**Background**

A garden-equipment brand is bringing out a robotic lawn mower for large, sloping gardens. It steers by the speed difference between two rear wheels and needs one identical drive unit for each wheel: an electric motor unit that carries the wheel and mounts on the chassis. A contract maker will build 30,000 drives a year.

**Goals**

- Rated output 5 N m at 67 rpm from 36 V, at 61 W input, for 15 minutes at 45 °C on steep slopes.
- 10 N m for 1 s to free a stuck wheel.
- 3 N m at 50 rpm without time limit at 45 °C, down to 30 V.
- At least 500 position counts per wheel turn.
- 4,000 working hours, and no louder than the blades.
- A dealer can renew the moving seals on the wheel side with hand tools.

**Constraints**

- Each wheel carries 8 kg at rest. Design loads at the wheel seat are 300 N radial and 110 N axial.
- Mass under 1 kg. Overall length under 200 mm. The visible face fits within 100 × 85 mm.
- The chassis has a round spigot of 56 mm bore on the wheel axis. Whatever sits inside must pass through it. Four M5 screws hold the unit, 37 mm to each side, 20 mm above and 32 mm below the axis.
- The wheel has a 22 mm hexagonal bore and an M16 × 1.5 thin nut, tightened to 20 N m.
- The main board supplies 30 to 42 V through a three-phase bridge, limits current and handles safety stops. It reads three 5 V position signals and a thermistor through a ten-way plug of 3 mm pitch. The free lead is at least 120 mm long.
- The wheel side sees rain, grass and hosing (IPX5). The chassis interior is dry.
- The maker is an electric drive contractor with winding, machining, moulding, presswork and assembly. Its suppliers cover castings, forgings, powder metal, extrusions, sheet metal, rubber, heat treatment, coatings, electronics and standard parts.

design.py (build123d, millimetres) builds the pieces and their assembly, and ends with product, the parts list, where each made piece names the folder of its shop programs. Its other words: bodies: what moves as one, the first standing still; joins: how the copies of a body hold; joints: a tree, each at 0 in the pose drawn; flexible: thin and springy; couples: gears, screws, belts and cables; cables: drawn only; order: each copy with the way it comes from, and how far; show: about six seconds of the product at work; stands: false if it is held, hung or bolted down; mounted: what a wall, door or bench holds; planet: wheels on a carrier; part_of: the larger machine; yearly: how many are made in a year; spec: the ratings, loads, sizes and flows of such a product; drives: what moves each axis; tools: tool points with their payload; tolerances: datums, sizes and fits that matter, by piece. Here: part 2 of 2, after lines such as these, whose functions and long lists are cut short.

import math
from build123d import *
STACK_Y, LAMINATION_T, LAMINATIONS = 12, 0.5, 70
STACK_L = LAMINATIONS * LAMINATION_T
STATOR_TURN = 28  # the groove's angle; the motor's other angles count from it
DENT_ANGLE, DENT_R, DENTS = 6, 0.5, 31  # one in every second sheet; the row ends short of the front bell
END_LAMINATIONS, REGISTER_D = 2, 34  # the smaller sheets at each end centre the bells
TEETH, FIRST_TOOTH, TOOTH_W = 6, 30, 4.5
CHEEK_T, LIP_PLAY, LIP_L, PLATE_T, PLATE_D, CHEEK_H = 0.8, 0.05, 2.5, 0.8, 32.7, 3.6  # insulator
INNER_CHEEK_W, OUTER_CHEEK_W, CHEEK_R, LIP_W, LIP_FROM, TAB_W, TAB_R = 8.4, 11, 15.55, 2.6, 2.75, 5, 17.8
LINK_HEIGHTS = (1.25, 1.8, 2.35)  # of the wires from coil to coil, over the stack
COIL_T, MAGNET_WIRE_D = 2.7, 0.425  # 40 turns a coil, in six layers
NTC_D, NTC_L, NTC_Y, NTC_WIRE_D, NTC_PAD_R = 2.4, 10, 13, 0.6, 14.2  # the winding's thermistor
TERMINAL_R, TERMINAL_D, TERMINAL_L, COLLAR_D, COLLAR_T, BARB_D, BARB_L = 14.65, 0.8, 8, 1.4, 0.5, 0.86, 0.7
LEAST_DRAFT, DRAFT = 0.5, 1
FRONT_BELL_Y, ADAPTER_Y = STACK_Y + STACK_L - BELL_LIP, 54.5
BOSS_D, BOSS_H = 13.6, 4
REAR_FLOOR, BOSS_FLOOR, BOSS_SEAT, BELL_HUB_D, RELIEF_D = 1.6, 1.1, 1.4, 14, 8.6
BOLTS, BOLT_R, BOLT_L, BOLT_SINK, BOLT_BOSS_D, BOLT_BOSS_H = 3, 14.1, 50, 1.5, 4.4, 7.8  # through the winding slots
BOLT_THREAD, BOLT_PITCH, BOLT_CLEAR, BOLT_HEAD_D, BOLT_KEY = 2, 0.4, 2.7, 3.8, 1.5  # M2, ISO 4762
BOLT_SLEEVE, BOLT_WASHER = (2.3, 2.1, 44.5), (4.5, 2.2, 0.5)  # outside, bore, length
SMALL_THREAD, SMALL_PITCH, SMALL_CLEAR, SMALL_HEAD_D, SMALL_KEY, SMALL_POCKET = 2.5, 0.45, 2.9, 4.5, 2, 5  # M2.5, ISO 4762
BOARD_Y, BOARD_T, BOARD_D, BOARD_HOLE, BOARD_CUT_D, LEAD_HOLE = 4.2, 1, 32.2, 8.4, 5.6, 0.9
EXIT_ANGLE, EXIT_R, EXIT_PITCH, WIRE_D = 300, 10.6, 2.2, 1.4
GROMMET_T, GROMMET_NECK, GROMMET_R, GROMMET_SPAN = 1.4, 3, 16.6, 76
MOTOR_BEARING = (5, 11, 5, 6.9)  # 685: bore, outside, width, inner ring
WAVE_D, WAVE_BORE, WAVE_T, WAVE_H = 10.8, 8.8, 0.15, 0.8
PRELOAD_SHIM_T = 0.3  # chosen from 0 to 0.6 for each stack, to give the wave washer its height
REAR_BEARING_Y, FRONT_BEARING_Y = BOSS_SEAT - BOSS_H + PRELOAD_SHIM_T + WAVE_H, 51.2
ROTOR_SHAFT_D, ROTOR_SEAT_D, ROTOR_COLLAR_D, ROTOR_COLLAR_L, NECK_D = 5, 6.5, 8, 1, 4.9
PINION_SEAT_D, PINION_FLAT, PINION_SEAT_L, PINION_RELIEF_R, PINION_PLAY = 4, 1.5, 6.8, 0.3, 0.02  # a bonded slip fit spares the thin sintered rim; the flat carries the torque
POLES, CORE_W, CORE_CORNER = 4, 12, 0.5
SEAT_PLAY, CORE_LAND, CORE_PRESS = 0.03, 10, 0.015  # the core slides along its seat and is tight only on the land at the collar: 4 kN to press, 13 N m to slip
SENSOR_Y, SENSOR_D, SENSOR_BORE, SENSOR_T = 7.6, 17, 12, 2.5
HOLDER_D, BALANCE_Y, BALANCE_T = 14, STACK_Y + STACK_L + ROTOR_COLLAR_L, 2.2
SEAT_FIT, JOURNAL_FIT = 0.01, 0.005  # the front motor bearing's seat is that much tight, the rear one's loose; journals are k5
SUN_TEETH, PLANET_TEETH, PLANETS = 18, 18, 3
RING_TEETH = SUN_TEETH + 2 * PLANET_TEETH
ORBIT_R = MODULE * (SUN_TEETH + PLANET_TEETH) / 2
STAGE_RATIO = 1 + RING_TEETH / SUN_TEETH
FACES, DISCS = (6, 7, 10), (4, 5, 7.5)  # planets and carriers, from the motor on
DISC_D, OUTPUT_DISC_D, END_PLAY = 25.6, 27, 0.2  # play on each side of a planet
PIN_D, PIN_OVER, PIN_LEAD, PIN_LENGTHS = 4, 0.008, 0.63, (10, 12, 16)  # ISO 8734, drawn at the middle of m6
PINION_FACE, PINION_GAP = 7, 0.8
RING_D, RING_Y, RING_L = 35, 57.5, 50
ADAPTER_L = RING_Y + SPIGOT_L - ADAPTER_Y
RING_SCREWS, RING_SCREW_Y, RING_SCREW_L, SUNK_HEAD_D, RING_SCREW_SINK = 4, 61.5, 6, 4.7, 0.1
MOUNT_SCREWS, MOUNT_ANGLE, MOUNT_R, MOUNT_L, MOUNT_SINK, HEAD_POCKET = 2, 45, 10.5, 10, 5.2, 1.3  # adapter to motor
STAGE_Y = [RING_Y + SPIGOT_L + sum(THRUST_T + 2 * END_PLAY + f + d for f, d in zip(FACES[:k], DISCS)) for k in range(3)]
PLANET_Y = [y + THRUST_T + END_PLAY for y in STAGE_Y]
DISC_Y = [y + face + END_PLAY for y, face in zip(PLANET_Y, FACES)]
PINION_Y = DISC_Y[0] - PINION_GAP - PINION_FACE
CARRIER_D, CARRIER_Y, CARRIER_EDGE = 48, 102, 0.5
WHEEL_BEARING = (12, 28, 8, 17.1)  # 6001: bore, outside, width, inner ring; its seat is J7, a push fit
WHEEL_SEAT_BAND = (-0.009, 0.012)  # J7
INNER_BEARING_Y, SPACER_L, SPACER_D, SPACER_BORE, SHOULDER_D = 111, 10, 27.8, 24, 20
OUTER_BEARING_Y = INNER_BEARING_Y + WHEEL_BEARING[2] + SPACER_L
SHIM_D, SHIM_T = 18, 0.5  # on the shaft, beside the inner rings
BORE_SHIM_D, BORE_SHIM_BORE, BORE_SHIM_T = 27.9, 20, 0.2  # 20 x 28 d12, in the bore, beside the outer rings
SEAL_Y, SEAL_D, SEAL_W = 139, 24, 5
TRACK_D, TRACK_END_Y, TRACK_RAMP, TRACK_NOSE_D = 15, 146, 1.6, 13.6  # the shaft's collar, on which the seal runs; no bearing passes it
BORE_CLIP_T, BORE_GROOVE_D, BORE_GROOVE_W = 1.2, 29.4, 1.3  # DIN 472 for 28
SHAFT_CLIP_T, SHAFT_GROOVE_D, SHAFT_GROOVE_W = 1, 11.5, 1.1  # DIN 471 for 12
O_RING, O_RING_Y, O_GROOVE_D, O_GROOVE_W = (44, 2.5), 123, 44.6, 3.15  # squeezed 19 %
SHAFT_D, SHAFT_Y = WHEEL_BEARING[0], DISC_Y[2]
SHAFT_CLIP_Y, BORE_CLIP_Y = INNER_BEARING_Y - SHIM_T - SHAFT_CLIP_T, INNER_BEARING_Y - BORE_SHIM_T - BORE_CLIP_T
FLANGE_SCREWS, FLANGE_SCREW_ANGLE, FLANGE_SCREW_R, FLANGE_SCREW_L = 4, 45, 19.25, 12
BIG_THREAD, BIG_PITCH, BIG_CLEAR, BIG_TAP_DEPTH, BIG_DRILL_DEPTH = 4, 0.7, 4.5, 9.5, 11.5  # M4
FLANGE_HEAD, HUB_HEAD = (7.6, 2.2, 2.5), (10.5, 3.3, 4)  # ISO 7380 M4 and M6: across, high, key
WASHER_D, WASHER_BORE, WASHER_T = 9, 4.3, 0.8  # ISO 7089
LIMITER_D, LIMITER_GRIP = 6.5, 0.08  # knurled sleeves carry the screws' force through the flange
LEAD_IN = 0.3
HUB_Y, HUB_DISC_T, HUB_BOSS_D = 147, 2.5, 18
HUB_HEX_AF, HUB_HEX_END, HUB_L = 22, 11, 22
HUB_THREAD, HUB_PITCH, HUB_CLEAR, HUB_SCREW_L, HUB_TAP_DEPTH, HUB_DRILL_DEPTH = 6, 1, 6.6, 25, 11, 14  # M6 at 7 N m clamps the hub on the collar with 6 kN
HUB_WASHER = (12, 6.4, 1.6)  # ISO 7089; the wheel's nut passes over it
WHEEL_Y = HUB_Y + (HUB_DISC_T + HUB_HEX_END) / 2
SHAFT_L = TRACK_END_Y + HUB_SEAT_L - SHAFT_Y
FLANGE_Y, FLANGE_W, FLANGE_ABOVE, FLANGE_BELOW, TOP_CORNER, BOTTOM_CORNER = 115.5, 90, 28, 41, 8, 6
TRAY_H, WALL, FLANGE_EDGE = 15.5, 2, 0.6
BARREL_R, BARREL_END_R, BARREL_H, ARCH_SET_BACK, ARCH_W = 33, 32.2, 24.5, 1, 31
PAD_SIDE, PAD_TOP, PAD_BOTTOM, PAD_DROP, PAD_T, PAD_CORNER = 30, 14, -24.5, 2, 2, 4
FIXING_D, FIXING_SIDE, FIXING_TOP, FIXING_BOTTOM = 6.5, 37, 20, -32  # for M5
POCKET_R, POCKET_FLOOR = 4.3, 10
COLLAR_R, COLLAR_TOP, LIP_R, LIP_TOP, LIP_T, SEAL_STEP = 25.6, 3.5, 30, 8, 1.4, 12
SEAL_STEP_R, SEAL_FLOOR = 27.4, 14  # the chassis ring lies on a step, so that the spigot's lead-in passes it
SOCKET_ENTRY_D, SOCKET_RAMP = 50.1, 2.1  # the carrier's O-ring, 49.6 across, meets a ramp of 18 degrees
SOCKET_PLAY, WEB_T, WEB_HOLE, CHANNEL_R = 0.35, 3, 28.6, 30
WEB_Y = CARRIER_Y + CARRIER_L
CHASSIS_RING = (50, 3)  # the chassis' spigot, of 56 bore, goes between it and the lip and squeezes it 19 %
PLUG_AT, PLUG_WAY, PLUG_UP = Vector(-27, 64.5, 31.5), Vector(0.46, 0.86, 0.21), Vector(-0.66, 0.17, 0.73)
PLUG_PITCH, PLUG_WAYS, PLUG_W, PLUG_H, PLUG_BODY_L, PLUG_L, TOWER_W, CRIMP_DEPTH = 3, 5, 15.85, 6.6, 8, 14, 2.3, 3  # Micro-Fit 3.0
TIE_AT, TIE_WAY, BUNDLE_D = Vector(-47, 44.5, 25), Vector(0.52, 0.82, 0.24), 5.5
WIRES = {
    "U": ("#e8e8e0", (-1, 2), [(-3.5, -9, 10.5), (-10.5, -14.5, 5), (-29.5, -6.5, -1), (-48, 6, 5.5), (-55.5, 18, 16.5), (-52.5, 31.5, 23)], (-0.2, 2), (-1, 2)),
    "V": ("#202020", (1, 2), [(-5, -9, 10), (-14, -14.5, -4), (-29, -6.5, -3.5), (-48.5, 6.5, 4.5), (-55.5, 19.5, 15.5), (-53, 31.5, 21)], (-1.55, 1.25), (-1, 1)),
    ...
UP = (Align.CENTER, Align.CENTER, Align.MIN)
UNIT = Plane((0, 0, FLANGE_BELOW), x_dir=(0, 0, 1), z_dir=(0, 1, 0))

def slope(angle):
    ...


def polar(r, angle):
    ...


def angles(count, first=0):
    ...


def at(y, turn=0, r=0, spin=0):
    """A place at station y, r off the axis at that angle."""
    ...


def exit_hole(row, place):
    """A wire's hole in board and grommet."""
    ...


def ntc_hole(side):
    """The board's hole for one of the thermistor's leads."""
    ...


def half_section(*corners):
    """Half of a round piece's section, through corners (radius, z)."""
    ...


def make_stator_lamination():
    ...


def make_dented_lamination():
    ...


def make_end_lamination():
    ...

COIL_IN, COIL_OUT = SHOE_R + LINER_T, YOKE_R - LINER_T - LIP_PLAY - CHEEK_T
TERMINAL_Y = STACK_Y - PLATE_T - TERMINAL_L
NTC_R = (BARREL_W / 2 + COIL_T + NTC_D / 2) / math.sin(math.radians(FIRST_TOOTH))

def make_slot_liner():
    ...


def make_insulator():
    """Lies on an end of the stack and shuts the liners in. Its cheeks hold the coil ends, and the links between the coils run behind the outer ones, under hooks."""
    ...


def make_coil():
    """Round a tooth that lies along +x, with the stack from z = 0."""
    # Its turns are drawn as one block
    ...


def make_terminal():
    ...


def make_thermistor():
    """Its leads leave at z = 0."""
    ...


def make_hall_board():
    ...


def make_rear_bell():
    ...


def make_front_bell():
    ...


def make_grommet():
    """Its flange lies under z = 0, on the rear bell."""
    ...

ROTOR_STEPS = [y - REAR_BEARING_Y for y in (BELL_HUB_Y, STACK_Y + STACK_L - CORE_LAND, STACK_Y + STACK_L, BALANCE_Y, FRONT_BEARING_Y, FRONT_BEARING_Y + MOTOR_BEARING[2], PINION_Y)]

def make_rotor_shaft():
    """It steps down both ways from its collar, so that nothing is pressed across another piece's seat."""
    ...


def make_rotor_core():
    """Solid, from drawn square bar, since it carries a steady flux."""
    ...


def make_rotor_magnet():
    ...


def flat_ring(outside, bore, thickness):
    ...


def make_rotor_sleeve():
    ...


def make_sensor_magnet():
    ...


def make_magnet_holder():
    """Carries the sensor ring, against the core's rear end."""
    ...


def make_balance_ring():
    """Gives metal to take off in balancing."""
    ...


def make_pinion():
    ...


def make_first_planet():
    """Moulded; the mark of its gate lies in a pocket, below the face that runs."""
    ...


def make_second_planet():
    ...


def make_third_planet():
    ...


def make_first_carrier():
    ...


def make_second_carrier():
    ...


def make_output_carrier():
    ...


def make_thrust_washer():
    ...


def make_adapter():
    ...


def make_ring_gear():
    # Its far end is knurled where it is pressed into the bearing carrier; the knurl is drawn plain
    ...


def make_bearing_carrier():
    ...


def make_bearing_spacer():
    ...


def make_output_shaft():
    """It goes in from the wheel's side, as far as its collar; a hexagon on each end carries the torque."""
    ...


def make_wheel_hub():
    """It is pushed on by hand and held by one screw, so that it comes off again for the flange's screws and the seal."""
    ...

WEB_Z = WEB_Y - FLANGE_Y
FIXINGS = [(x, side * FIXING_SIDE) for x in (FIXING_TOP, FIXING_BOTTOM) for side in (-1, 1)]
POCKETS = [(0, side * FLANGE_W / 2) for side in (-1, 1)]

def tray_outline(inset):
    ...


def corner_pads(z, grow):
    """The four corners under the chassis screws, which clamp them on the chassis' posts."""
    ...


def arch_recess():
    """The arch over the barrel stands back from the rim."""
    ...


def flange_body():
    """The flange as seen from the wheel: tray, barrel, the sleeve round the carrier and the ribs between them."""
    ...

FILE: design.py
def make_flange():
    floor, socket = TRAY_H - WALL, (CARRIER_D + SOCKET_PLAY) / 2
    mouth = socket + (WEB_Z - COLLAR_TOP) * slope(LEAST_DRAFT)
    with BuildPart() as room:
        extrude(tray_outline(WALL), floor, taper=DRAFT)
        Cone(BARREL_R - WALL, BARREL_R - WALL - LIP_TOP * slope(DRAFT), LIP_TOP, align=UP)
        extrude(corner_pads(TRAY_H - PAD_DROP - PAD_T, WALL), 2 * PAD_T, taper=-5 * DRAFT, mode=Mode.SUBTRACT)
        with Locations(*[(*p, POCKET_FLOOR - WALL) for p in POCKETS]):
            Cone(POCKET_R + WALL, POCKET_R + WALL + TRAY_H * slope(2 * DRAFT), TRAY_H, align=UP, mode=Mode.SUBTRACT)
        revolve(half_section((0, LIP_TOP), (LIP_R + LIP_T, LIP_TOP), (LIP_R + LIP_T + (floor - LIP_TOP) * slope(DRAFT), floor), (0, floor)), Axis.Z, mode=Mode.SUBTRACT)
        with Locations((0, 0, LIP_TOP)):  # the groove of the chassis seal
            Cone(LIP_R, LIP_R - (SEAL_FLOOR - LIP_TOP) * slope(DRAFT), SEAL_FLOOR - LIP_TOP, align=UP)
        with Locations((0, 0, COLLAR_TOP)):
            Cone(COLLAR_R - (SEAL_STEP - COLLAR_TOP) * slope(LEAST_DRAFT), COLLAR_R, SEAL_STEP - COLLAR_TOP, align=UP, mode=Mode.SUBTRACT)
        with Locations((0, 0, SEAL_STEP)):
            Cone(SEAL_STEP_R, SEAL_STEP_R + (SEAL_FLOOR - SEAL_STEP) * slope(DRAFT), SEAL_FLOOR - SEAL_STEP, align=UP, mode=Mode.SUBTRACT)
        revolve(half_section((0, COLLAR_TOP), (SOCKET_ENTRY_D / 2, COLLAR_TOP), (mouth, COLLAR_TOP + SOCKET_RAMP), (socket, WEB_Z), (0, WEB_Z)), Axis.Z)
        add(arch_recess())
    with BuildPart() as flange:
        add(flange_body())
        add(room.part, mode=Mode.SUBTRACT)
        Hole(WEB_HOLE / 2)
        with Locations((0, 0, WEB_Z + WEB_T)):
            with PolarLocations(FLANGE_SCREW_R, FLANGE_SCREWS, FLANGE_SCREW_ANGLE):
                Hole((LIMITER_D - LIMITER_GRIP) / 2, WEB_T)
        with Locations(*FIXINGS):
            Hole(FIXING_D / 2)
    return flange.part


# ---------------------------------------------------------------- bought parts


def make_cap_screw(d, length, head, key):
    """ISO 4762."""
    with BuildPart() as screw:
        Cylinder(head / 2, d, align=UP)
        with Locations((0, 0, -length)):
            Cylinder(d / 2, length, align=UP)
        ends = screw.edges().filter_by(GeomType.CIRCLE).sort_by(Axis.Z)
        chamfer([ends[0], ends[-1]], d / 10)
        with BuildSketch(Plane.XY.offset(d)):
            RegularPolygon(key / 2, 6, major_radius=False)
        extrude(amount=-0.55 * d, mode=Mode.SUBTRACT)
    return screw.part


def make_ring_screw():
    """ISO 14581 M2.5 with a T8 recess."""
    r, head, recess, depth = SMALL_THREAD / 2, SUNK_HEAD_D / 2, 2.4, 0.9
    with BuildPart() as screw:
        revolve(half_section((0, 0), (head, 0), (r, r - head), (r, LEAD_IN - RING_SCREW_L), (r - LEAD_IN, -RING_SCREW_L), (0, -RING_SCREW_L)), Axis.Z)
        with BuildSketch():
            Circle(recess / 2)
            with PolarLocations(0.55 * recess, 6):
                Circle(0.19 * recess, mode=Mode.SUBTRACT)
        extrude(amount=-depth, mode=Mode.SUBTRACT)
    return screw.part


def make_button_screw(d, length, head_d, high, key):
    """ISO 7380."""
    r, head = d / 2, head_d / 2
    with BuildPart() as screw:
        with BuildSketch(Plane.XZ):
            with BuildLine():
                Polyline((0.4 * head, high), (0, high), (0, -length), (r - LEAD_IN, -length), (r, LEAD_IN - length), (r, 0), (head, 0), (head, LEAD_IN))
                RadiusArc((0.4 * head, high), (head, LEAD_IN), head)
            make_face()
        revolve(axis=Axis.Z)
        with BuildSketch(Plane.XY.offset(high)):
            RegularPolygon(key / 2, 6, major_radius=False)
        extrude(amount=-0.6 * high, mode=Mode.SUBTRACT)
    return screw.part


def make_inner_ring(bore, outside, width, shoulder):
    ball = (outside - bore) / 7
    with BuildPart() as ring:
        add(flat_ring(shoulder, bore, width))
        with Locations((0, 0, width / 2)):
            Torus((bore + outside) / 4, ball + SEAT_FIT, mode=Mode.SUBTRACT)
    return ring.part


def make_outer_ring(bore, outside, width, shoulder):
    """With its row of balls, and the seals that stand back from its faces."""
    r, land, inside, ball = outside / 2, 0.43 * outside, shoulder / 2 + 0.02 * bore, (outside - bore) / 7
    with BuildPart() as ring:
        revolve(half_section((land, 0), (r - LEAD_IN, 0), (r, LEAD_IN), (r, width - LEAD_IN), (r - LEAD_IN, width), (land, width), (land, width - LEAD_IN / 2),
                             (inside, width - LEAD_IN / 2), (inside, LEAD_IN / 2), (land, LEAD_IN / 2)), Axis.Z)
        with Locations((0, 0, width / 2)):
            Torus((bore + outside) / 4, ball)
    return ring.part


def make_wave_washer():
    wave = (WAVE_H - WAVE_T) / 2
    rim = lambda d: Edge.make_spline([(*polar(d / 2, a), wave + wave * math.cos(math.radians(3 * a))) for a in angles(36)], periodic=True)
    with BuildPart() as washer:
        extrude(Face.make_surface_from_curves(rim(WAVE_BORE), rim(WAVE_D)), amount=WAVE_T, dir=(0, 0, 1))
    return washer.part


def make_planet_pin(length):
    """ISO 8734; the lead-in is at the top, in the carrier."""
    r = (PIN_D + PIN_OVER) / 2
    with BuildPart() as pin:
        Cylinder(r, length - PIN_LEAD, align=UP)
        fillet(pin.edges().filter_by(GeomType.CIRCLE).sort_by(Axis.Z)[0], 0.08 * PIN_D)
        with Locations((0, 0, length - PIN_LEAD)):
            Cone(r, r - PIN_LEAD * slope(15), PIN_LEAD, align=UP)
    return pin.part


def make_shaft_circlip():
    inner, lug, back, hole, wide, gap = SHAFT_GROOVE_D / 2, 3.3, 1.8, 1.7, 3.4, 3.3
    across = (gap + wide) / 2
    with BuildPart() as ring:
        with BuildSketch() as flat:
            with Locations((0, 0.2 * back)):
                Circle(inner + 0.8 * back)
            with Locations((-across, -0.6 * inner), (across, -0.6 * inner)):
                Rectangle(wide, inner + lug, align=(Align.CENTER, Align.MAX))
            Circle(inner + lug, mode=Mode.INTERSECT)
            Circle(inner, mode=Mode.SUBTRACT)
            Rectangle(gap, inner + 2 * lug, align=(Align.CENTER, Align.MAX), mode=Mode.SUBTRACT)
            fillet(flat.vertices(), 0.15 * back)
            down = math.sqrt((inner + lug - hole) ** 2 - across**2)
            with Locations((-across, -down), (across, -down)):
                Circle(hole / 2, mode=Mode.SUBTRACT)
        extrude(amount=SHAFT_CLIP_T)
    return ring.part


def make_bore_circlip():
    outer, lug, back, hole, gap = BORE_GROOVE_D / 2, 4.8, 2.9, 2, 5.4
    reach, across = outer - lug + hole, gap / 2 + hole
    turn = math.asin(across / reach)
    with BuildPart() as ring:
        with BuildSketch() as flat:
            Circle(outer + back)
            with Locations((0, -0.2 * back)):
                Circle(outer - 0.8 * back, mode=Mode.SUBTRACT)
            with Locations(Rot(0, 0, math.degrees(turn)) * Pos(-gap / 4, -outer)):
                Rectangle(2 * hole + gap / 2, 2 * lug)
            mirror(about=Plane.YZ)
            Circle(outer, mode=Mode.INTERSECT)
            Rectangle(gap, 2 * outer, align=(Align.CENTER, Align.MAX), mode=Mode.SUBTRACT)
            fillet(flat.vertices(), 0.2 * back)
            with Locations(*[(side * across, -reach * math.cos(turn)) for side in (-1, 1)]):
                Circle(hole / 2, mode=Mode.SUBTRACT)
        extrude(amount=BORE_CLIP_T)
    return ring.part


def make_shaft_seal():
    """The air side lies on z = 0; case, sprung lip and dust lip."""
    r, h, w = TRACK_D / 2, (SEAL_D - TRACK_D) / 2, SEAL_W
    case = [(0.93, 0), (1, 0.1), (1, 0.9), (0.93, 1), (0.76, 1), (0.72, 0.95), (0.72, 0.28)]
    lip = [(0.3, 0.28), (0.25, 0.42), (0.3, 0.56), (0.3, 0.76), (0.36, 0.8), (0.36, 0.88), (0.3, 0.95), (0.23, 0.95), (0, 0.72), (0.205, 0.28), (0.22, 0)]
    with BuildPart() as seal:
        revolve(half_section(*[(r + a * h, b * w) for a, b in case], *[(r + a * w, b * w) for a, b in lip]), Axis.Z)
        revolve(half_section(*[(r + a * w, b * w) for a, b in [(0.25, 0.02), (0.25, 0.2), (0, 0.1), (0, 0.04)]]), Axis.Z)
        with Locations((0, 0, 0.66 * w)):
            Torus(r + 0.34 * w, 0.07 * w)
    return seal.part


def make_o_ring(bore, cord):
    # Drawn as sold, neither stretched nor squeezed
    with BuildPart() as ring:
        Torus((bore + cord) / 2, cord / 2)
    return ring.part


def make_plug():
    """The wires come in at z = 0; the latch is on +x."""
    side = PLUG_H / 2
    latch = [(side, 5.5), (5, 5.7), (5.2, 1.7), (6, 1.7), (5.8, 11.2), (5, 11.5), (3.9, 10.7), (3.9, 9.9), (4.9, 9.9), (5, 6.6), (side, 6.8)]
    with BuildPart() as plug:
        Box(PLUG_H, PLUG_W, PLUG_BODY_L, align=UP)
        with Locations((0.3, 0, 0)):
            Box(PLUG_H + 1.6, PLUG_W, 1.3, align=UP)
        with GridLocations(PLUG_PITCH, PLUG_PITCH, 2, PLUG_WAYS):
            Box(TOWER_W, TOWER_W, PLUG_L, align=UP)
            Cylinder(0.65 * WIRE_D, CRIMP_DEPTH, align=UP, mode=Mode.SUBTRACT)
        with BuildSketch(Plane.XY.offset(PLUG_L)):
            with GridLocations(PLUG_PITCH, PLUG_PITCH, 2, PLUG_WAYS):
                Rectangle(TOWER_W / 2, TOWER_W / 2)
        extrude(amount=PLUG_BODY_L - PLUG_L, mode=Mode.SUBTRACT)
        with BuildSketch(Plane.XZ):
            Polygon(*latch, align=None)
        extrude(amount=PLUG_PITCH / 2, both=True)
    return plug.part


def make_cable_tie():
    """Round a bundle along z, with its head on -x."""
    r, wide, thick, head = BUNDLE_D / 2, 1.8, 0.8, (2.4, 3.6, 3.2)
    with BuildPart() as tie:
        with Locations((-r - head[0] / 2, 0, 0)):
            Box(*head)
            fillet(tie.edges(), thick)
        with BuildSketch():
            Circle(r + thick)
            Circle(r, mode=Mode.SUBTRACT)
        extrude(amount=wide / 2, both=True)
    return tie.part


def harness_plane(place, way):
    way = way.normalized()
    return Plane(UNIT.origin + place, x_dir=PLUG_UP - way * PLUG_UP.dot(way), z_dir=way)


PLUG, TIE = harness_plane(PLUG_AT, PLUG_WAY), harness_plane(TIE_AT, TIE_WAY)
FLIP = Rot(180, 0, 0)
SHEET_Y = [STACK_Y + k * LAMINATION_T for k in range(LAMINATIONS)]
MIDDLE_Y = SHEET_Y[END_LAMINATIONS:-END_LAMINATIONS]
DENTED_Y = MIDDLE_Y[1:2 * DENTS:2]
PLAIN_Y = [y for y in MIDDLE_Y if y not in DENTED_Y]
TOOTH_ANGLES = angles(TEETH, STATOR_TURN + FIRST_TOOTH)
BOLT_Y, MOUNT_Y = ADAPTER_Y - BOLT_SINK, ADAPTER_Y + ADAPTER_L - MOUNT_SINK

if __name__ == "__main__":
    end_sheet, plain_sheet, dented_sheet = make_end_lamination(), make_stator_lamination(), make_dented_lamination()
    liner, insulator, coil, terminal = make_slot_liner(), make_insulator(), make_coil(), make_terminal()
    magnet = make_rotor_magnet()
    motor_inner, motor_outer = make_inner_ring(*MOTOR_BEARING), make_outer_ring(*MOTOR_BEARING)
    wheel_inner, wheel_outer = make_inner_ring(*WHEEL_BEARING), make_outer_ring(*WHEEL_BEARING)
    planets = make_first_planet(), make_second_planet(), make_third_planet()
    pins = [make_planet_pin(length) for length in PIN_LENGTHS]
    thrust_washer, washer = make_thrust_washer(), flat_ring(WASHER_D, WASHER_BORE, WASHER_T)
    bolt, bolt_sleeve, bolt_washer = make_cap_screw(BOLT_THREAD, BOLT_L, BOLT_HEAD_D, BOLT_KEY), flat_ring(*BOLT_SLEEVE), flat_ring(*BOLT_WASHER)
    mount_screw, ring_screw = make_cap_screw(SMALL_THREAD, MOUNT_L, SMALL_HEAD_D, SMALL_KEY), make_ring_screw()
    flange_screw, limiter = make_button_screw(BIG_THREAD, FLANGE_SCREW_L, *FLANGE_HEAD), flat_ring(LIMITER_D, BIG_CLEAR, WEB_T)
    assembly = Compound(children=[
        at(FLANGE_Y) * make_flange(),  # Flange-1
        at(CARRIER_Y) * make_bearing_carrier(),  # Bearing carrier-1
        at(RING_Y) * make_ring_gear(),  # Ring gear-1
        at(ADAPTER_Y) * make_adapter(),  # Adapter-1
        at(FRONT_BELL_Y, STATOR_TURN) * make_front_bell(),  # Front bell-1
        at(0, STATOR_TURN) * make_rear_bell(),  # Rear bell-1
        at(0, STATOR_TURN) * make_grommet(),  # Grommet-1
        *[at(y, STATOR_TURN) * end_sheet for y in SHEET_Y if y not in MIDDLE_Y],  # End lamination
        *[at(y, STATOR_TURN) * plain_sheet for y in PLAIN_Y],  # Stator lamination
        *[at(y, STATOR_TURN) * dented_sheet for y in DENTED_Y],  # Dented lamination
        *[at(STACK_Y, a) * liner for a in angles(TEETH, STATOR_TURN)],  # Slot liner
        at(STACK_Y, STATOR_TURN) * FLIP * insulator,  # Insulator-1
        at(STACK_Y + STACK_L, STATOR_TURN) * insulator,  # Insulator-2
        *[at(STACK_Y, a) * coil for a in TOOTH_ANGLES],  # Stator coil
        *[at(TERMINAL_Y, a, TERMINAL_R) * terminal for a in TOOTH_ANGLES],  # Terminal
        at(NTC_Y, STATOR_TURN + EXIT_ANGLE, NTC_R) * make_thermistor(),  # Thermistor-1
        at(BOARD_Y, STATOR_TURN) * make_hall_board(),  # Hall board-1
        *[at(BOLT_Y - BOLT_SLEEVE[2], a, BOLT_R) * bolt_sleeve for a in angles(BOLTS, STATOR_TURN)],  # Bolt sleeve
        *[at(BOLT_Y, a, BOLT_R) * bolt_washer for a in angles(BOLTS, STATOR_TURN)],  # Insulating washer
        *[at(BOLT_Y + BOLT_WASHER[2], a, BOLT_R) * bolt for a in angles(BOLTS, STATOR_TURN)],  # Through-bolt with thread lock
        *[at(MOUNT_Y, a, MOUNT_R) * mount_screw for a in angles(MOUNT_SCREWS, MOUNT_ANGLE)],  # Adapter screw with thread lock
        *[at(RING_SCREW_Y, a, RING_D / 2 - RING_SCREW_SINK) * Rot(0, 90, 0) * ring_screw for a in angles(RING_SCREWS)],  # Ring screw with thread lock
        at(BOSS_SEAT - BOSS_H) * flat_ring(WAVE_D, WAVE_BORE, PRELOAD_SHIM_T),  # Preload shim-1
        at(REAR_BEARING_Y - WAVE_H) * make_wave_washer(),  # Wave washer-1
        *[at(y) * motor_outer for y in (REAR_BEARING_Y, FRONT_BEARING_Y)],  # Motor bearing outer ring
        *[at(y) * motor_inner for y in (REAR_BEARING_Y, FRONT_BEARING_Y)],  # Motor bearing inner ring
        at(REAR_BEARING_Y) * make_rotor_shaft(),  # Rotor shaft-1
        at(STACK_Y) * make_rotor_core(),  # Rotor core-1
        *[at(STACK_Y, a) * magnet for a in angles(POLES)],  # Rotor magnet
        at(STACK_Y) * make_rotor_sleeve(),  # Rotor sleeve-1
        at(SENSOR_Y) * make_magnet_holder(),  # Magnet holder-1
        at(SENSOR_Y) * make_sensor_magnet(),  # Sensor magnet-1
        at(BALANCE_Y) * make_balance_ring(),  # Balance ring-1
        at(PINION_Y) * make_pinion(),  # Pinion-1
        *[at(y) * thrust_washer for y in STAGE_Y],  # Thrust washer
        *[at(PLANET_Y[0], a, ORBIT_R, 180 / PLANET_TEETH) * planets[0] for a in angles(PLANETS)],  # First planet
        *[at(PLANET_Y[1], a, ORBIT_R, 180 / PLANET_TEETH) * planets[1] for a in angles(PLANETS)],  # Second planet
        *[at(PLANET_Y[2], a, ORBIT_R, 180 / PLANET_TEETH) * planets[2] for a in angles(PLANETS)],  # Third planet
        *[at(PLANET_Y[0] + END_PLAY, a, ORBIT_R) * pins[0] for a in angles(PLANETS)],  # First pin
        *[at(PLANET_Y[1] + END_PLAY, a, ORBIT_R) * pins[1] for a in angles(PLANETS)],  # Second pin
        *[at(PLANET_Y[2] + END_PLAY, a, ORBIT_R) * pins[2] for a in angles(PLANETS)],  # Third pin
        at(DISC_Y[0]) * make_first_carrier(),  # First carrier-1
        at(DISC_Y[1]) * make_second_carrier(),  # Second carrier-1
        at(DISC_Y[2]) * make_output_carrier(),  # Output carrier-1
        at(SHAFT_Y) * make_output_shaft(),  # Output shaft-1
        *[at(y) * wheel_outer for y in (INNER_BEARING_Y, OUTER_BEARING_Y)],  # Wheel bearing outer ring
        *[at(y) * wheel_inner for y in (INNER_BEARING_Y, OUTER_BEARING_Y)],  # Wheel bearing inner ring
        at(OUTER_BEARING_Y - SPACER_L) * make_bearing_spacer(),  # Bearing spacer-1
        at(INNER_BEARING_Y - BORE_SHIM_T) * flat_ring(BORE_SHIM_D, BORE_SHIM_BORE, BORE_SHIM_T),  # Bore shim-1
        at(BORE_CLIP_Y) * make_bore_circlip(),  # Bore circlip-1
        at(SHAFT_CLIP_Y) * make_shaft_circlip(),  # Shaft circlip-1
        at(INNER_BEARING_Y - SHIM_T) * flat_ring(SHIM_D, SHAFT_D + 0.06, SHIM_T),  # Shim-1
        at(SEAL_Y + SEAL_W) * FLIP * make_shaft_seal(),  # Shaft seal-1
        at(O_RING_Y) * make_o_ring(*O_RING),  # Carrier O-ring-1
        at(FLANGE_Y + SEAL_STEP - CHASSIS_RING[1] / 2) * make_o_ring(*CHASSIS_RING),  # Chassis O-ring-1
        *[at(WEB_Y, a, FLANGE_SCREW_R) * limiter for a in angles(FLANGE_SCREWS, FLANGE_SCREW_ANGLE)],  # Compression limiter
        *[at(WEB_Y + WEB_T, a, FLANGE_SCREW_R) * washer for a in angles(FLANGE_SCREWS, FLANGE_SCREW_ANGLE)],  # Flange washer
        *[at(WEB_Y + WEB_T + WASHER_T, a, FLANGE_SCREW_R) * flange_screw for a in angles(FLANGE_SCREWS, FLANGE_SCREW_ANGLE)],  # Flange screw with thread lock
        at(HUB_Y) * make_wheel_hub(),  # Wheel hub-1
        at(HUB_Y + HUB_L) * flat_ring(*HUB_WASHER),  # Hub washer-1
        at(HUB_Y + HUB_L + HUB_WASHER[2]) * make_button_screw(HUB_THREAD, HUB_SCREW_L, *HUB_HEAD),  # Hub screw with thread lock-1
        PLUG.location * make_plug(),  # Plug-1
        TIE.location * make_cable_tie(),  # Cable tie-1
    ])


def copies(name, count):
    return [f"{name}-{k + 1}" for k in range(count)]


def spot(y, turn=0, r=0):
    return list(at(y, turn, r).position)


def made(folder, material, finish, **more):
    return {"folder": folder, "material": material, "finish": finish, **more}


def thread(male, d, pitch, start, end):
    return {"male": male, "d": d, "pitch": pitch, "from": list(start), "to": list(end)}


def put(names, way=None, travel=None, **more):
    step = {"put": [names] if isinstance(names, str) else names, **more}
    return {**step, "from": list(way), "travel": travel} if way else step


def cable(d, finish, points, ways):
    """Through the points; where ways gives no direction, it is the mean of the two legs."""
    legs = [(b - a).normalized() for a, b in zip(points, points[1:])]
    mean = [legs[0], *[(a + b).normalized() for a, b in zip(legs, legs[1:])], legs[-1]]
    return {"d": d, "finish": finish, "through": [["frame", list(p), list(ways.get(k, mean[k]))] for k, p in enumerate(points)]}


def harness_wire(colour, hole, course, in_tie, in_plug):
    start = [(at(y, STATOR_TURN) * Pos(exit_hole(*hole))).position for y in (BOARD_Y, -GROMMET_NECK)]
    row, place = in_plug[0] * PLUG_PITCH / 2, in_plug[1] * PLUG_PITCH
    end = [PLUG.from_local_coords(p) for p in ((0.7 * row + 1.8, 0.75 * place, -PLUG_BODY_L), (row, place, 0), (row, place, CRIMP_DEPTH))]
    points = [*start, *[UNIT.origin + p for p in course], TIE.from_local_coords((*in_tie, 0)), *end]
    last = len(points) - 1
    return cable(WIRE_D, f"{colour} plastic", points, {1: -UNIT.z_dir, last - 3: TIE.z_dir, last - 1: PLUG.z_dir})


COIL_END_Y = STACK_Y - PLATE_T - COIL_T


def coil_lead(a):
    """From a coil's end over the cheek to the terminal behind it."""
    return cable(MAGNET_WIRE_D, "copper", [at(COIL_END_Y - up, a, r).position for up, r in ((0, COIL_IN + 1), (1, COIL_OUT - 0.4), (1.1, TERMINAL_R - TERMINAL_D / 2))], {})


def coil_link(first_slot, height):
    """From a coil to the other one of its phase: out between two cheeks, taut round the backs of the next two, under their hooks, and in again."""
    span, back = 360 / BOLTS, CHEEK_R + MAGNET_WIRE_D / 2
    way_out = [(-FIRST_TOOTH / 2, COIL_OUT - CHEEK_T / 2), (0, TERMINAL_R + LIP_PLAY), (4, CHEEK_R - MAGNET_WIRE_D / 2)]
    course = [*way_out, *[(a, back) for a in range(8, round(span), 8)], *[(span - a, r) for a, r in reversed(way_out)]]
    return cable(MAGNET_WIRE_D, "copper", [at(STACK_Y - height, first_slot + a, r).position for a, r in course], {})


def thermistor_lead(side):
    bead = Vector(NTC_R, side * NTC_WIRE_D).rotate(Axis.Z, EXIT_ANGLE)
    points = [(at(y, STATOR_TURN) * Pos(p)).position for y, p in ((NTC_Y, bead), (COIL_END_Y + 1, bead), (BOARD_Y + BOARD_T, ntc_hole(side)), (BOARD_Y, ntc_hole(side)))]
    return cable(NTC_WIRE_D, "#e8e8e0 plastic", points, {1: -UNIT.z_dir, 2: -UNIT.z_dir})


WHEEL_SIDE, MOTOR_SIDE = (0, 1, 0), (0, -1, 0)
STAGES = ("First", "Second", "Third")
CARRIERS = ("First carrier-1", "Second carrier-1", "Output carrier-1")
SUNS = ("Pinion-1", *CARRIERS[:2])
CARRIER_BODIES = ("first carrier", "second carrier", "output")
CARRIER_JOINTS = ("first carrier", "second carrier", "wheel")
SUN_JOINTS = ("rotor", *CARRIER_JOINTS[:2])
PLANET_NAMES = [(k, f"{stage} planet-{n + 1}", f"{stage.lower()} planet {n + 1}", a) for k, stage in enumerate(STAGES) for n, a in enumerate(angles(PLANETS))]
END_SHEETS = copies("End lamination", 2 * END_LAMINATIONS)
MIDDLE_SHEETS = dict([*zip(PLAIN_Y, copies("Stator lamination", len(PLAIN_Y))), *zip(DENTED_Y, copies("Dented lamination", DENTS))])
SHEETS = [*END_SHEETS[:END_LAMINATIONS], *[MIDDLE_SHEETS[y] for y in MIDDLE_Y], *END_SHEETS[END_LAMINATIONS:]]
LINERS, COILS = copies("Slot liner", TEETH), copies("Stator coil", TEETH)
MOTOR_BEARINGS = [[f"Motor bearing {ring} ring-{k}" for ring in ("inner", "outer")] for k in (1, 2)]
WHEEL_BEARINGS = [[f"Wheel bearing {ring} ring-{k}" for ring in ("inner", "outer")] for k in (1, 2)]

product = {
    "name": "Wheel drive motor for a robot lawn mower",
    "yearly": 30000,
    "pieces": {
        "Flange": made("flange", "PA6-GF30", "#202324 plastic"),
        "Bearing carrier": made("bearing_carrier", "aluminium 6061-T6", "aluminium"),
        "Ring gear": made("ring_gear", "alloy steel 42CrMo4", "blackened steel"),
        "Adapter": made("adapter", "aluminium 6061-T6", "aluminium"),
        "Front bell": made("front_bell", "aluminium A380", "aluminium"),
        "Rear bell": made("rear_bell", "aluminium A380", "aluminium"),
        "Grommet": made("grommet", "TPE", "black rubber"),
        "End lamination": made("end_lamination", "electrical steel M400-50A", "steel"),
        "Stator lamination": made("stator_lamination", "electrical steel M400-50A", "steel"),
        "Dented lamination": made("dented_lamination", "electrical steel M400-50A", "steel"),
        "Insulator": made("insulator", "PA6-GF30", "#dccdb0 plastic"),
        "Hall board": made("hall_board", "FR4", "green plastic"),
        "Rotor shaft": made("rotor_shaft", "stainless steel 420", "ground steel"),
        "Rotor core": made("rotor_core", "free-cutting steel 11SMnPb30", "steel"),
        "Rotor sleeve": made("rotor_sleeve", "stainless steel 304", "stainless steel"),
        "Magnet holder": made("magnet_holder", "brass C360", "brass"),
        "Balance ring": made("balance_ring", "brass C360", "brass"),
        "Pinion": made("pinion", "sintered steel", "steel"),
        "Thrust washer": made("thrust_washer", "spring steel", "steel"),
        "First planet": made("first_planet", "acetal (POM)", "white plastic"),
        "Second planet": made("second_planet", "sintered steel", "steel"),
        "Third planet": made("third_planet", "sintered steel", "steel"),
        "First carrier": made("first_carrier", "sintered steel", "steel"),
        "Second carrier": made("second_carrier", "sintered steel", "steel"),
        "Output carrier": made("output_carrier", "alloy steel 42CrMo4", "steel"),
        "Output shaft": made("output_shaft", "stainless steel 420", "ground steel", threads=[thread(False, HUB_THREAD, HUB_PITCH, (0, 0, SHAFT_L), (0, 0, SHAFT_L - HUB_TAP_DEPTH))]),
        "Bearing spacer": made("bearing_spacer", "aluminium 6061-T6", "aluminium"),
        "Wheel hub": made("wheel_hub", "aluminium A380", "aluminium"),
        "Stator coil": {"bought": "enamelled copper wire 0.425, grade 1, class H, 40 turns, 36 V 1.7 A", "material": "copper", "finish": "copper", "grams": 4.7},
        "Slot liner": {"bought": "slot insulation film, polyester 0.25, class B 130 C, slit 35 wide, cut and creased off the roll", "material": "PET", "finish": "#e8e4d4 plastic", "grams": 0.27},
        "Thermistor": {"bought": "NTC thermistor 10k for motor windings, potted in an epoxy body 2.4 x 10, two leads, 155 C", "material": "epoxy", "finish": "#e8e8e0 plastic", "grams": 0.1},
        "Terminal": {"bought": "solder pin 0.8 x 8 with collar and barbs, tinned brass, 5 A", "material": "brass", "finish": "tin", "grams": 0.04},
        # Both kinds of magnet are magnetised on the finished rotor, in one fixture, so that their four poles line up and time the Hall latches.
        "Rotor magnet": {"bought": "neodymium loaf magnet N35SH, 11 x 2.6 x 35", "material": "neodymium", "finish": "nickel", "grams": 6},
        "Sensor magnet": {"bought": "bonded neodymium ring magnet 17 x 12 x 2.5, four poles on its face", "material": "neodymium", "finish": "dark grey plastic", "grams": 1.7},
        "Through-bolt with thread lock": {"bought": f"ISO4762 M2x{BOLT_L}"},
        "Bolt sleeve": {"bought": "polyimide insulating tube 2.3 x 2.1, cut to 44.5, 220 C", "material": "polyimide", "finish": "#b8741a plastic", "grams": 0.04},
        "Insulating washer": {"bought": "insulating washer M2, 2.2 x 4.5 x 0.5, glass-epoxy laminate G11", "material": "glass epoxy", "finish": "#b8b878 plastic", "grams": 0.01},
        "Adapter screw with thread lock": {"bought": f"ISO4762 M2.5x{MOUNT_L}"},
        "Ring screw with thread lock": {"bought": "countersunk hexalobular screw ISO 14581 M2.5 x 6, class 8.8, zinc plated", "material": "steel", "finish": "zinc steel", "grams": 0.27,
                                        "threads": [thread(True, SMALL_THREAD, SMALL_PITCH, (0, 0, (SMALL_THREAD - SUNK_HEAD_D) / 2), (0, 0, -RING_SCREW_L))]},
        "Flange screw with thread lock": {"bought": f"ISO7380 M4x{FLANGE_SCREW_L}", "material": "stainless steel", "finish": "stainless steel"},
        "Compression limiter": {"bought": "knurled compression limiter for M4, 4.5 x 6.5 x 3, aluminium", "material": "aluminium", "finish": "aluminium", "grams": 0.14},
        "Flange washer": {"bought": "ISO7089 M4", "material": "stainless steel", "finish": "stainless steel"},
        "Wave washer": {"bought": "wave spring washer for bearing 685, 10.8 x 8.8 x 0.15, free height 1.2, 10 N", "material": "spring steel", "finish": "bright steel", "grams": 0.04, "flexible": True},
        "Preload shim": {"bought": "shim for bearing 685, 10.8 x 8.8 x 0.3", "material": "spring steel", "finish": "bright steel", "grams": 0.07},
        "Motor bearing outer ring": {"bought": "sealed ball bearing 685-2RS C3, 5 x 11 x 5", "material": "bearing steel", "finish": "ground steel", "grams": 1.3},
        "Motor bearing inner ring": {"bought": "sealed ball bearing 685-2RS C3, 5 x 11 x 5", "material": "bearing steel", "finish": "ground steel", "grams": 0.6},
        "Wheel bearing outer ring": {"bought": "sealed ball bearing 6001-2RS, 12 x 28 x 8", "material": "bearing steel", "finish": "ground steel", "grams": 15.5},
        "Wheel bearing inner ring": {"bought": "sealed ball bearing 6001-2RS, 12 x 28 x 8", "material": "bearing steel", "finish": "ground steel", "grams": 6.5},
        **{f"{stage} pin": {"bought": f"hardened dowel pin 4 m6 x {length}, steel, ISO 8734", "material": "hardened steel, 60 HRC", "finish": "ground steel"} for stage, length in zip(STAGES, PIN_LENGTHS)},
        "Bore circlip": {"bought": "bore circlip DIN 472 28 x 1.2, groove 29.4 x 1.3", "material": "spring steel", "finish": "blackened spring steel", "grams": 1.8},
        "Shaft circlip": {"bought": "shaft circlip DIN 471 12 x 1, groove 11.5 x 1.1", "material": "spring steel", "finish": "blackened spring steel", "grams": 0.5},
        "Shim": {"bought": "shim ring 12 x 18 x 0.5, steel, DIN 988", "material": "steel strip, cold rolled", "finish": "steel", "grams": 0.55},

        "Bore shim": {"bought": "shim ring 20 x 28 x 0.2, steel, DIN 988", "material": "steel strip, cold rolled", "finish": "steel", "grams": 0.47},
        "Shaft seal": {"bought": "rotary shaft seal 15 x 24 x 5, type AS, nbr", "material": "rubber", "finish": "black rubber", "grams": 3},
        "Carrier O-ring": {"bought": "ORING 44x2.5", "material": "rubber NBR"},
        "Chassis O-ring": {"bought": "ORING 50x3", "material": "silicone", "finish": "#8d928e plastic"},
        "Hub screw with thread lock": {"bought": f"ISO7380 M6x{HUB_SCREW_L}", "material": "stainless steel", "finish": "stainless steel"},
        "Hub washer": {"bought": "ISO7089 M6", "material": "stainless steel", "finish": "stainless steel"},
        "Plug": {"bought": "Micro-Fit 3.0 plug 43025-1000, 10 ways with crimp contacts, 5 A", "material": "pa66", "finish": "#15171f plastic", "grams": 2},
        "Cable tie": {"bought": "miniature cable tie 1.8 x 71, nylon, 36 N", "material": "pa66", "finish": "natural white nylon", "grams": 0.1, "flexible": True},
    },
    # The thrust washers float between the stages; each is listed with the piece that it lies against
    "bodies": {
        "frame": ["Flange-1"],
        "output": ["Output shaft-1", "Output carrier-1", *copies("Third pin", PLANETS), *copies("Wheel bearing inner ring", 2), "Shaft circlip-1", "Shim-1",
                   "Wheel hub-1", "Hub washer-1", "Hub screw with thread lock-1"],
        "second carrier": ["Second carrier-1", *copies("Second pin", PLANETS), "Thrust washer-3"],
        "first carrier": ["First carrier-1", *copies("First pin", PLANETS), "Thrust washer-2"],
        "rotor": ["Rotor shaft-1", "Rotor core-1", *copies("Rotor magnet", POLES), "Rotor sleeve-1", "Magnet holder-1", "Sensor magnet-1", "Balance ring-1", "Pinion-1",
                  *copies("Motor bearing inner ring", 2)],
        **{body: [copy] for _, copy, body, _ in PLANET_NAMES},
    },
    "joins": [
        *[[a, b, "glue"] for a, b in zip(SHEETS, SHEETS[1:])],  # bonding varnish, baked under pressure
        ["Insulator-1", SHEETS[0], "glue"], ["Insulator-2", SHEETS[-1], "glue"],  # impregnating varnish, as for the coils
        *[[c, i, "glue"] for c in COILS for i in copies("Insulator", 2)],
        *[[liner, c, "glue"] for liner, c in zip(LINERS, COILS)],
        *[["Thermistor-1", c, "glue"] for c in COILS[-2:]],  # bedded in heat-conducting epoxy
        *[[t, "Insulator-1", "press"] for t in copies("Terminal", TEETH)],
        *[[t, "Hall board-1", "solder"] for t in copies("Terminal", TEETH)],
        ["Grommet-1", "Rear bell-1", "snap"],
        *[[c, "Rotor shaft-1", "press"] for c in ("Rotor core-1", *copies("Motor bearing inner ring", 2))],
        ["Pinion-1", "Rotor shaft-1", "glue"],  # retaining compound
        *[[c, "Rotor shaft-1", "glue"] for c in ("Magnet holder-1", "Balance ring-1")],  # the magnets' epoxy; neither carries torque
        *[[m, c, "glue"] for m in copies("Rotor magnet", POLES) for c in ("Rotor core-1", "Rotor sleeve-1")],
        ["Sensor magnet-1", "Magnet holder-1", "glue"],
        ["Motor bearing outer ring-2", "Front bell-1", "press"],
        *[[pin, carrier, "press"] for stage, carrier in zip(STAGES, CARRIERS) for pin in copies(f"{stage} pin", PLANETS)],
        *[[c, "Output shaft-1", "press"] for c in ("Output carrier-1", *copies("Wheel bearing inner ring", 2))],
        ["Shaft circlip-1", "Output shaft-1", "snap"],
        *[[c, "Bearing carrier-1", "press"] for c in ("Ring gear-1", "Shaft seal-1")],
        ["Bore circlip-1", "Bearing carrier-1", "snap"],
        *[[c, "Flange-1", "press"] for c in copies("Compression limiter", FLANGE_SCREWS)],
        ["Chassis O-ring-1", "Flange-1", "press"],  # it holds by its own stretch
    ],
    "joints": [
        {"name": "wheel", "type": "hinge", "on": "frame", "moves": "output", "at": spot(OUTER_BEARING_Y), "axis": WHEEL_SIDE},
        # These two carriers have no bearing: they float, centred by their gears
        {"name": "second carrier", "type": "hinge", "on": "frame", "moves": "second carrier", "at": spot(DISC_Y[1]), "axis": WHEEL_SIDE},
        {"name": "first carrier", "type": "hinge", "on": "frame", "moves": "first carrier", "at": spot(DISC_Y[0]), "axis": WHEEL_SIDE},
        {"name": "rotor", "type": "hinge", "on": "frame", "moves": "rotor", "at": spot(FRONT_BEARING_Y), "axis": WHEEL_SIDE},
        *[{"name": body, "type": "hinge", "on": CARRIER_BODIES[k], "moves": body, "at": spot(PLANET_Y[k] + FACES[k] / 2, a, ORBIT_R), "axis": WHEEL_SIDE} for k, _, body, a in PLANET_NAMES],
    ],
    "couples": [
        *[{"follows": body, "drive": CARRIER_JOINTS[k], "ratio": -RING_TEETH / PLANET_TEETH, "between": [copy, "Ring gear-1"]} for k, copy, body, _ in PLANET_NAMES],
        *[{"follows": SUN_JOINTS[k], "drive": CARRIER_JOINTS[k], "ratio": STAGE_RATIO, "between": [SUNS[k], f"{stage} planet-1"], "planet": True} for k, stage in enumerate(STAGES)],
    ],
    # 0.065 N m/A x 1.7 A x 64 x 73 % gives 5.2 N m, and 3.4 A gives 10.3 N m. With 2.3 ohms hot and 2.5 V lost in bridge and commutation, 36 V give 4,300 rpm at that load, 67 rpm at the wheel.
    # Rated torque is that of the steepest slope, for a quarter of an hour at a time; at the mowing speed of 53 rpm it holds 4.5 N m without end at 25 C, and 3.5 N m at 45 C.
    "drives": [{"joint": "wheel", "by": ["Stator coil-1", "Rotor sleeve-1"], "rated": 5, "peak": 10, "speed": 400, "brake": False}],
    "tools": [{"on": "Wheel hub-1", "at": spot(WHEEL_Y), "payload_kg": 8}],
    # Motor rail: 36 V (30 to 42) from the mower's battery through the three-phase bridge on its main board, which limits the current and cuts it on
    #   stop, lift or tilt; 1.7 A rated, 3.4 A peak. White, black and brown carry U, V and W to the Hall board, whose tracks lead to three terminals;
    #   each phase runs through two opposite coils to one of the other three terminals, which the board joins as the star point.
    # Sensor rail: 5 V, 20 mA from the main board, on red and blue. Yellow, green and grey bring the three Hall signals to its inputs.
    # Pink and violet bring the thermistor to its analogue input, and it turns the current down at 100 C. The thermistor lies between two coils of different
    #   phases, so that one of them warms it in any stall. A blocked wheel heats the coils by 4 K a second at peak current, which the main board therefore
    #   gives for 2 s at most: from 100 C they stay under the 130 C of liners and insulators. Fuse and cell protection are the mower's.
    # All wires are 0.34 mm2 (5 A), as the plug's contacts. The bridge brakes the motor.
    "cables": [*[harness_wire(*wire) for wire in WIRES.values()], *[coil_lead(a) for a in TOOTH_ANGLES], thermistor_lead(-1), thermistor_lead(1),
               *[coil_link(a, height) for a, height in zip(angles(BOLTS, STATOR_TURN + 2 * FIRST_TOOTH), LINK_HEIGHTS)]],
    # No pressing force passes through a bearing's balls. The motor's bearings are pushed on by their inner rings, with the shaft's other end backed. The output shaft goes into
    #   its outer bearing while a tube backs the inner ring, and stands on its wheel end for the other bearing, pushed on both rings, and for the planet carrier.
    # The wires are threaded through the grommet before they are soldered, and the gears are greased as they go in; neither is a step here
    "order": [
        {"group": "stator", "steps": [
            put(SHEETS[0]), *[put(sheet, WHEEL_SIDE, 5) for sheet in SHEETS[1:]],
            put(LINERS, WHEEL_SIDE, 40), put("Insulator-1", MOTOR_SIDE, 10), put("Insulator-2", WHEEL_SIDE, 10), put(copies("Terminal", TEETH), MOTOR_SIDE, 10),
            put(COILS, in_place="wound"), put("Thermistor-1", MOTOR_SIDE, 20), put("Hall board-1", MOTOR_SIDE, 10)]},
        {"group": "front end", "steps": [put("Front bell-1"), put(MOTOR_BEARINGS[1], MOTOR_SIDE, 12)]},
        {"group": "rotor", "steps": [
            put("Rotor shaft-1"), put("Rotor core-1", MOTOR_SIDE, 52),
            *[put(m, at(0, a).x_axis.direction, 10) for m, a in zip(copies("Rotor magnet", POLES), angles(POLES))],
            put("Rotor sleeve-1", WHEEL_SIDE, 65), put("Balance ring-1", WHEEL_SIDE, 30), put("Magnet holder-1", MOTOR_SIDE, 18), put("Sensor magnet-1", MOTOR_SIDE, 15),
            put("@front end", WHEEL_SIDE, 30), put("Pinion-1", WHEEL_SIDE, 10)]},
        {"group": "rear end", "steps": [put("Rear bell-1"), put("Grommet-1", MOTOR_SIDE, 10), put("Preload shim-1", WHEEL_SIDE, 20), put("Wave washer-1", WHEEL_SIDE, 20)]},
        {"group": "motor", "steps": [
            put("@stator"), put("@rotor", WHEEL_SIDE, 60), put(MOTOR_BEARINGS[0], MOTOR_SIDE, 10), put("@rear end", MOTOR_SIDE, 20),
            put(copies("Bolt sleeve", BOLTS), WHEEL_SIDE, 50), put(copies("Insulating washer", BOLTS), WHEEL_SIDE, 10), put(copies("Through-bolt with thread lock", BOLTS), WHEEL_SIDE, 60),
            put("Adapter-1", WHEEL_SIDE, 25), put(copies("Adapter screw with thread lock", MOUNT_SCREWS), WHEEL_SIDE, 25)]},
        *[{"group": f"{stage.lower()} carrier", "steps": [put(carrier), put(copies(f"{stage} pin", PLANETS), MOTOR_SIDE, 10)]} for stage, carrier in zip(STAGES, CARRIERS)],
        put("Bearing carrier-1"), put(WHEEL_BEARINGS[1], MOTOR_SIDE, 40), put("Output shaft-1", WHEEL_SIDE, 50), put("Bearing spacer-1", MOTOR_SIDE, 32), put(WHEEL_BEARINGS[0], MOTOR_SIDE, 22),
        put("Bore shim-1", MOTOR_SIDE, 15), put("Bore circlip-1", MOTOR_SIDE, 15), put("Shim-1", MOTOR_SIDE, 15), put("Shaft circlip-1", MOTOR_SIDE, 15), put("@third carrier", MOTOR_SIDE, 10),
        put("Shaft seal-1", WHEEL_SIDE, 25), put("Ring gear-1", MOTOR_SIDE, 25),
        put(copies("Third planet", PLANETS), MOTOR_SIDE, 45), put("Thrust washer-3", MOTOR_SIDE, 35), put("@second carrier", MOTOR_SIDE, 45),
        put(copies("Second planet", PLANETS), MOTOR_SIDE, 35), put("Thrust washer-2", MOTOR_SIDE, 25), put("@first carrier", MOTOR_SIDE, 35),
        put(copies("First planet", PLANETS), MOTOR_SIDE, 20), put("Thrust washer-1", MOTOR_SIDE, 15), put("@motor", MOTOR_SIDE, 20),
        *[put(s, at(0, a).x_axis.direction, 10) for s, a in zip(copies("Ring screw with thread lock", RING_SCREWS), angles(RING_SCREWS))],
        put("Carrier O-ring-1", WHEEL_SIDE, 40),
        {"group": "flange", "steps": [put("Flange-1"), put(copies("Compression limiter", FLANGE_SCREWS), WHEEL_SIDE, 8), put("Chassis O-ring-1", MOTOR_SIDE, 15)]}, put("@flange", WHEEL_SIDE, 45),
        put(copies("Flange washer", FLANGE_SCREWS), WHEEL_SIDE, 20), put(copies("Flange screw with thread lock", FLANGE_SCREWS), WHEEL_SIDE, 30),
        put("Wheel hub-1", WHEEL_SIDE, 20), put("Hub washer-1", WHEEL_SIDE, 10), put("Hub screw with thread lock-1", WHEEL_SIDE, 35),
        put("Plug-1", PLUG.z_dir, 10), put("Cable tie-1", in_place="tied"),
    ],
    # The light press fits are held close, so that each stays tight and none overstrains its rim; the pinion's bore, so that it runs true.
    # The wheel bearings sit on k5 and in J7, which keeps their inner rings tight and the shaft's radial play under 0.06.
    "tolerances": {
        "Output shaft": {"features": [{"at": [SHAFT_D / 2, 0, OUTER_BEARING_Y - SHAFT_Y], "size": "js5"}]},
        "Bearing carrier": {"features": [{"at": [WHEEL_BEARING[1] / 2, 0, OUTER_BEARING_Y - CARRIER_Y], "size": list(WHEEL_SEAT_BAND)}]},
        "Rotor shaft": {"features": [{"at": [ROTOR_SEAT_D / 2, 0, ROTOR_STEPS[2] - CORE_LAND / 2], "size": "js5"}]},
        "Rotor core": {"features": [{"at": [0, 0, STACK_L / 2], "size": "H6"}]},
        "Pinion": {"features": [{"at": [-PINION_SEAT_D / 2, 0, PINION_FACE / 2], "size": "H8"}]},
        **{f"{name} carrier": {"features": [{"at": [*polar(ORBIT_R, a), disc / 2], "size": size} for a in angles(PLANETS)]}
           for name, disc, size in zip(("First", "Second", "Output"), DISCS, ("JS5", "JS5", "H6"))},
    },
    "show": [{"move": {"wheel": 360}, "seconds": 3, "steady": True}, {"move": {"wheel": 0}, "seconds": 3, "steady": True}],
    "stands": False,
    "mounted": ["Flange-1"],
    "part_of": "robot lawn mower",
    "spec": {
        "grams": 850,
        "volts": 36, "watts": 61,
        "loads": [{"on": "Wheel hub-1", "newtons": 300, "way": [0, 0, 1], "at": spot(WHEEL_Y)}, {"on": "Wheel hub-1", "newtons": 110, "way": MOTOR_SIDE, "at": spot(HUB_Y + HUB_DISC_T)},
                  {"joint": "wheel", "newton_metres": 10}],
    },
}
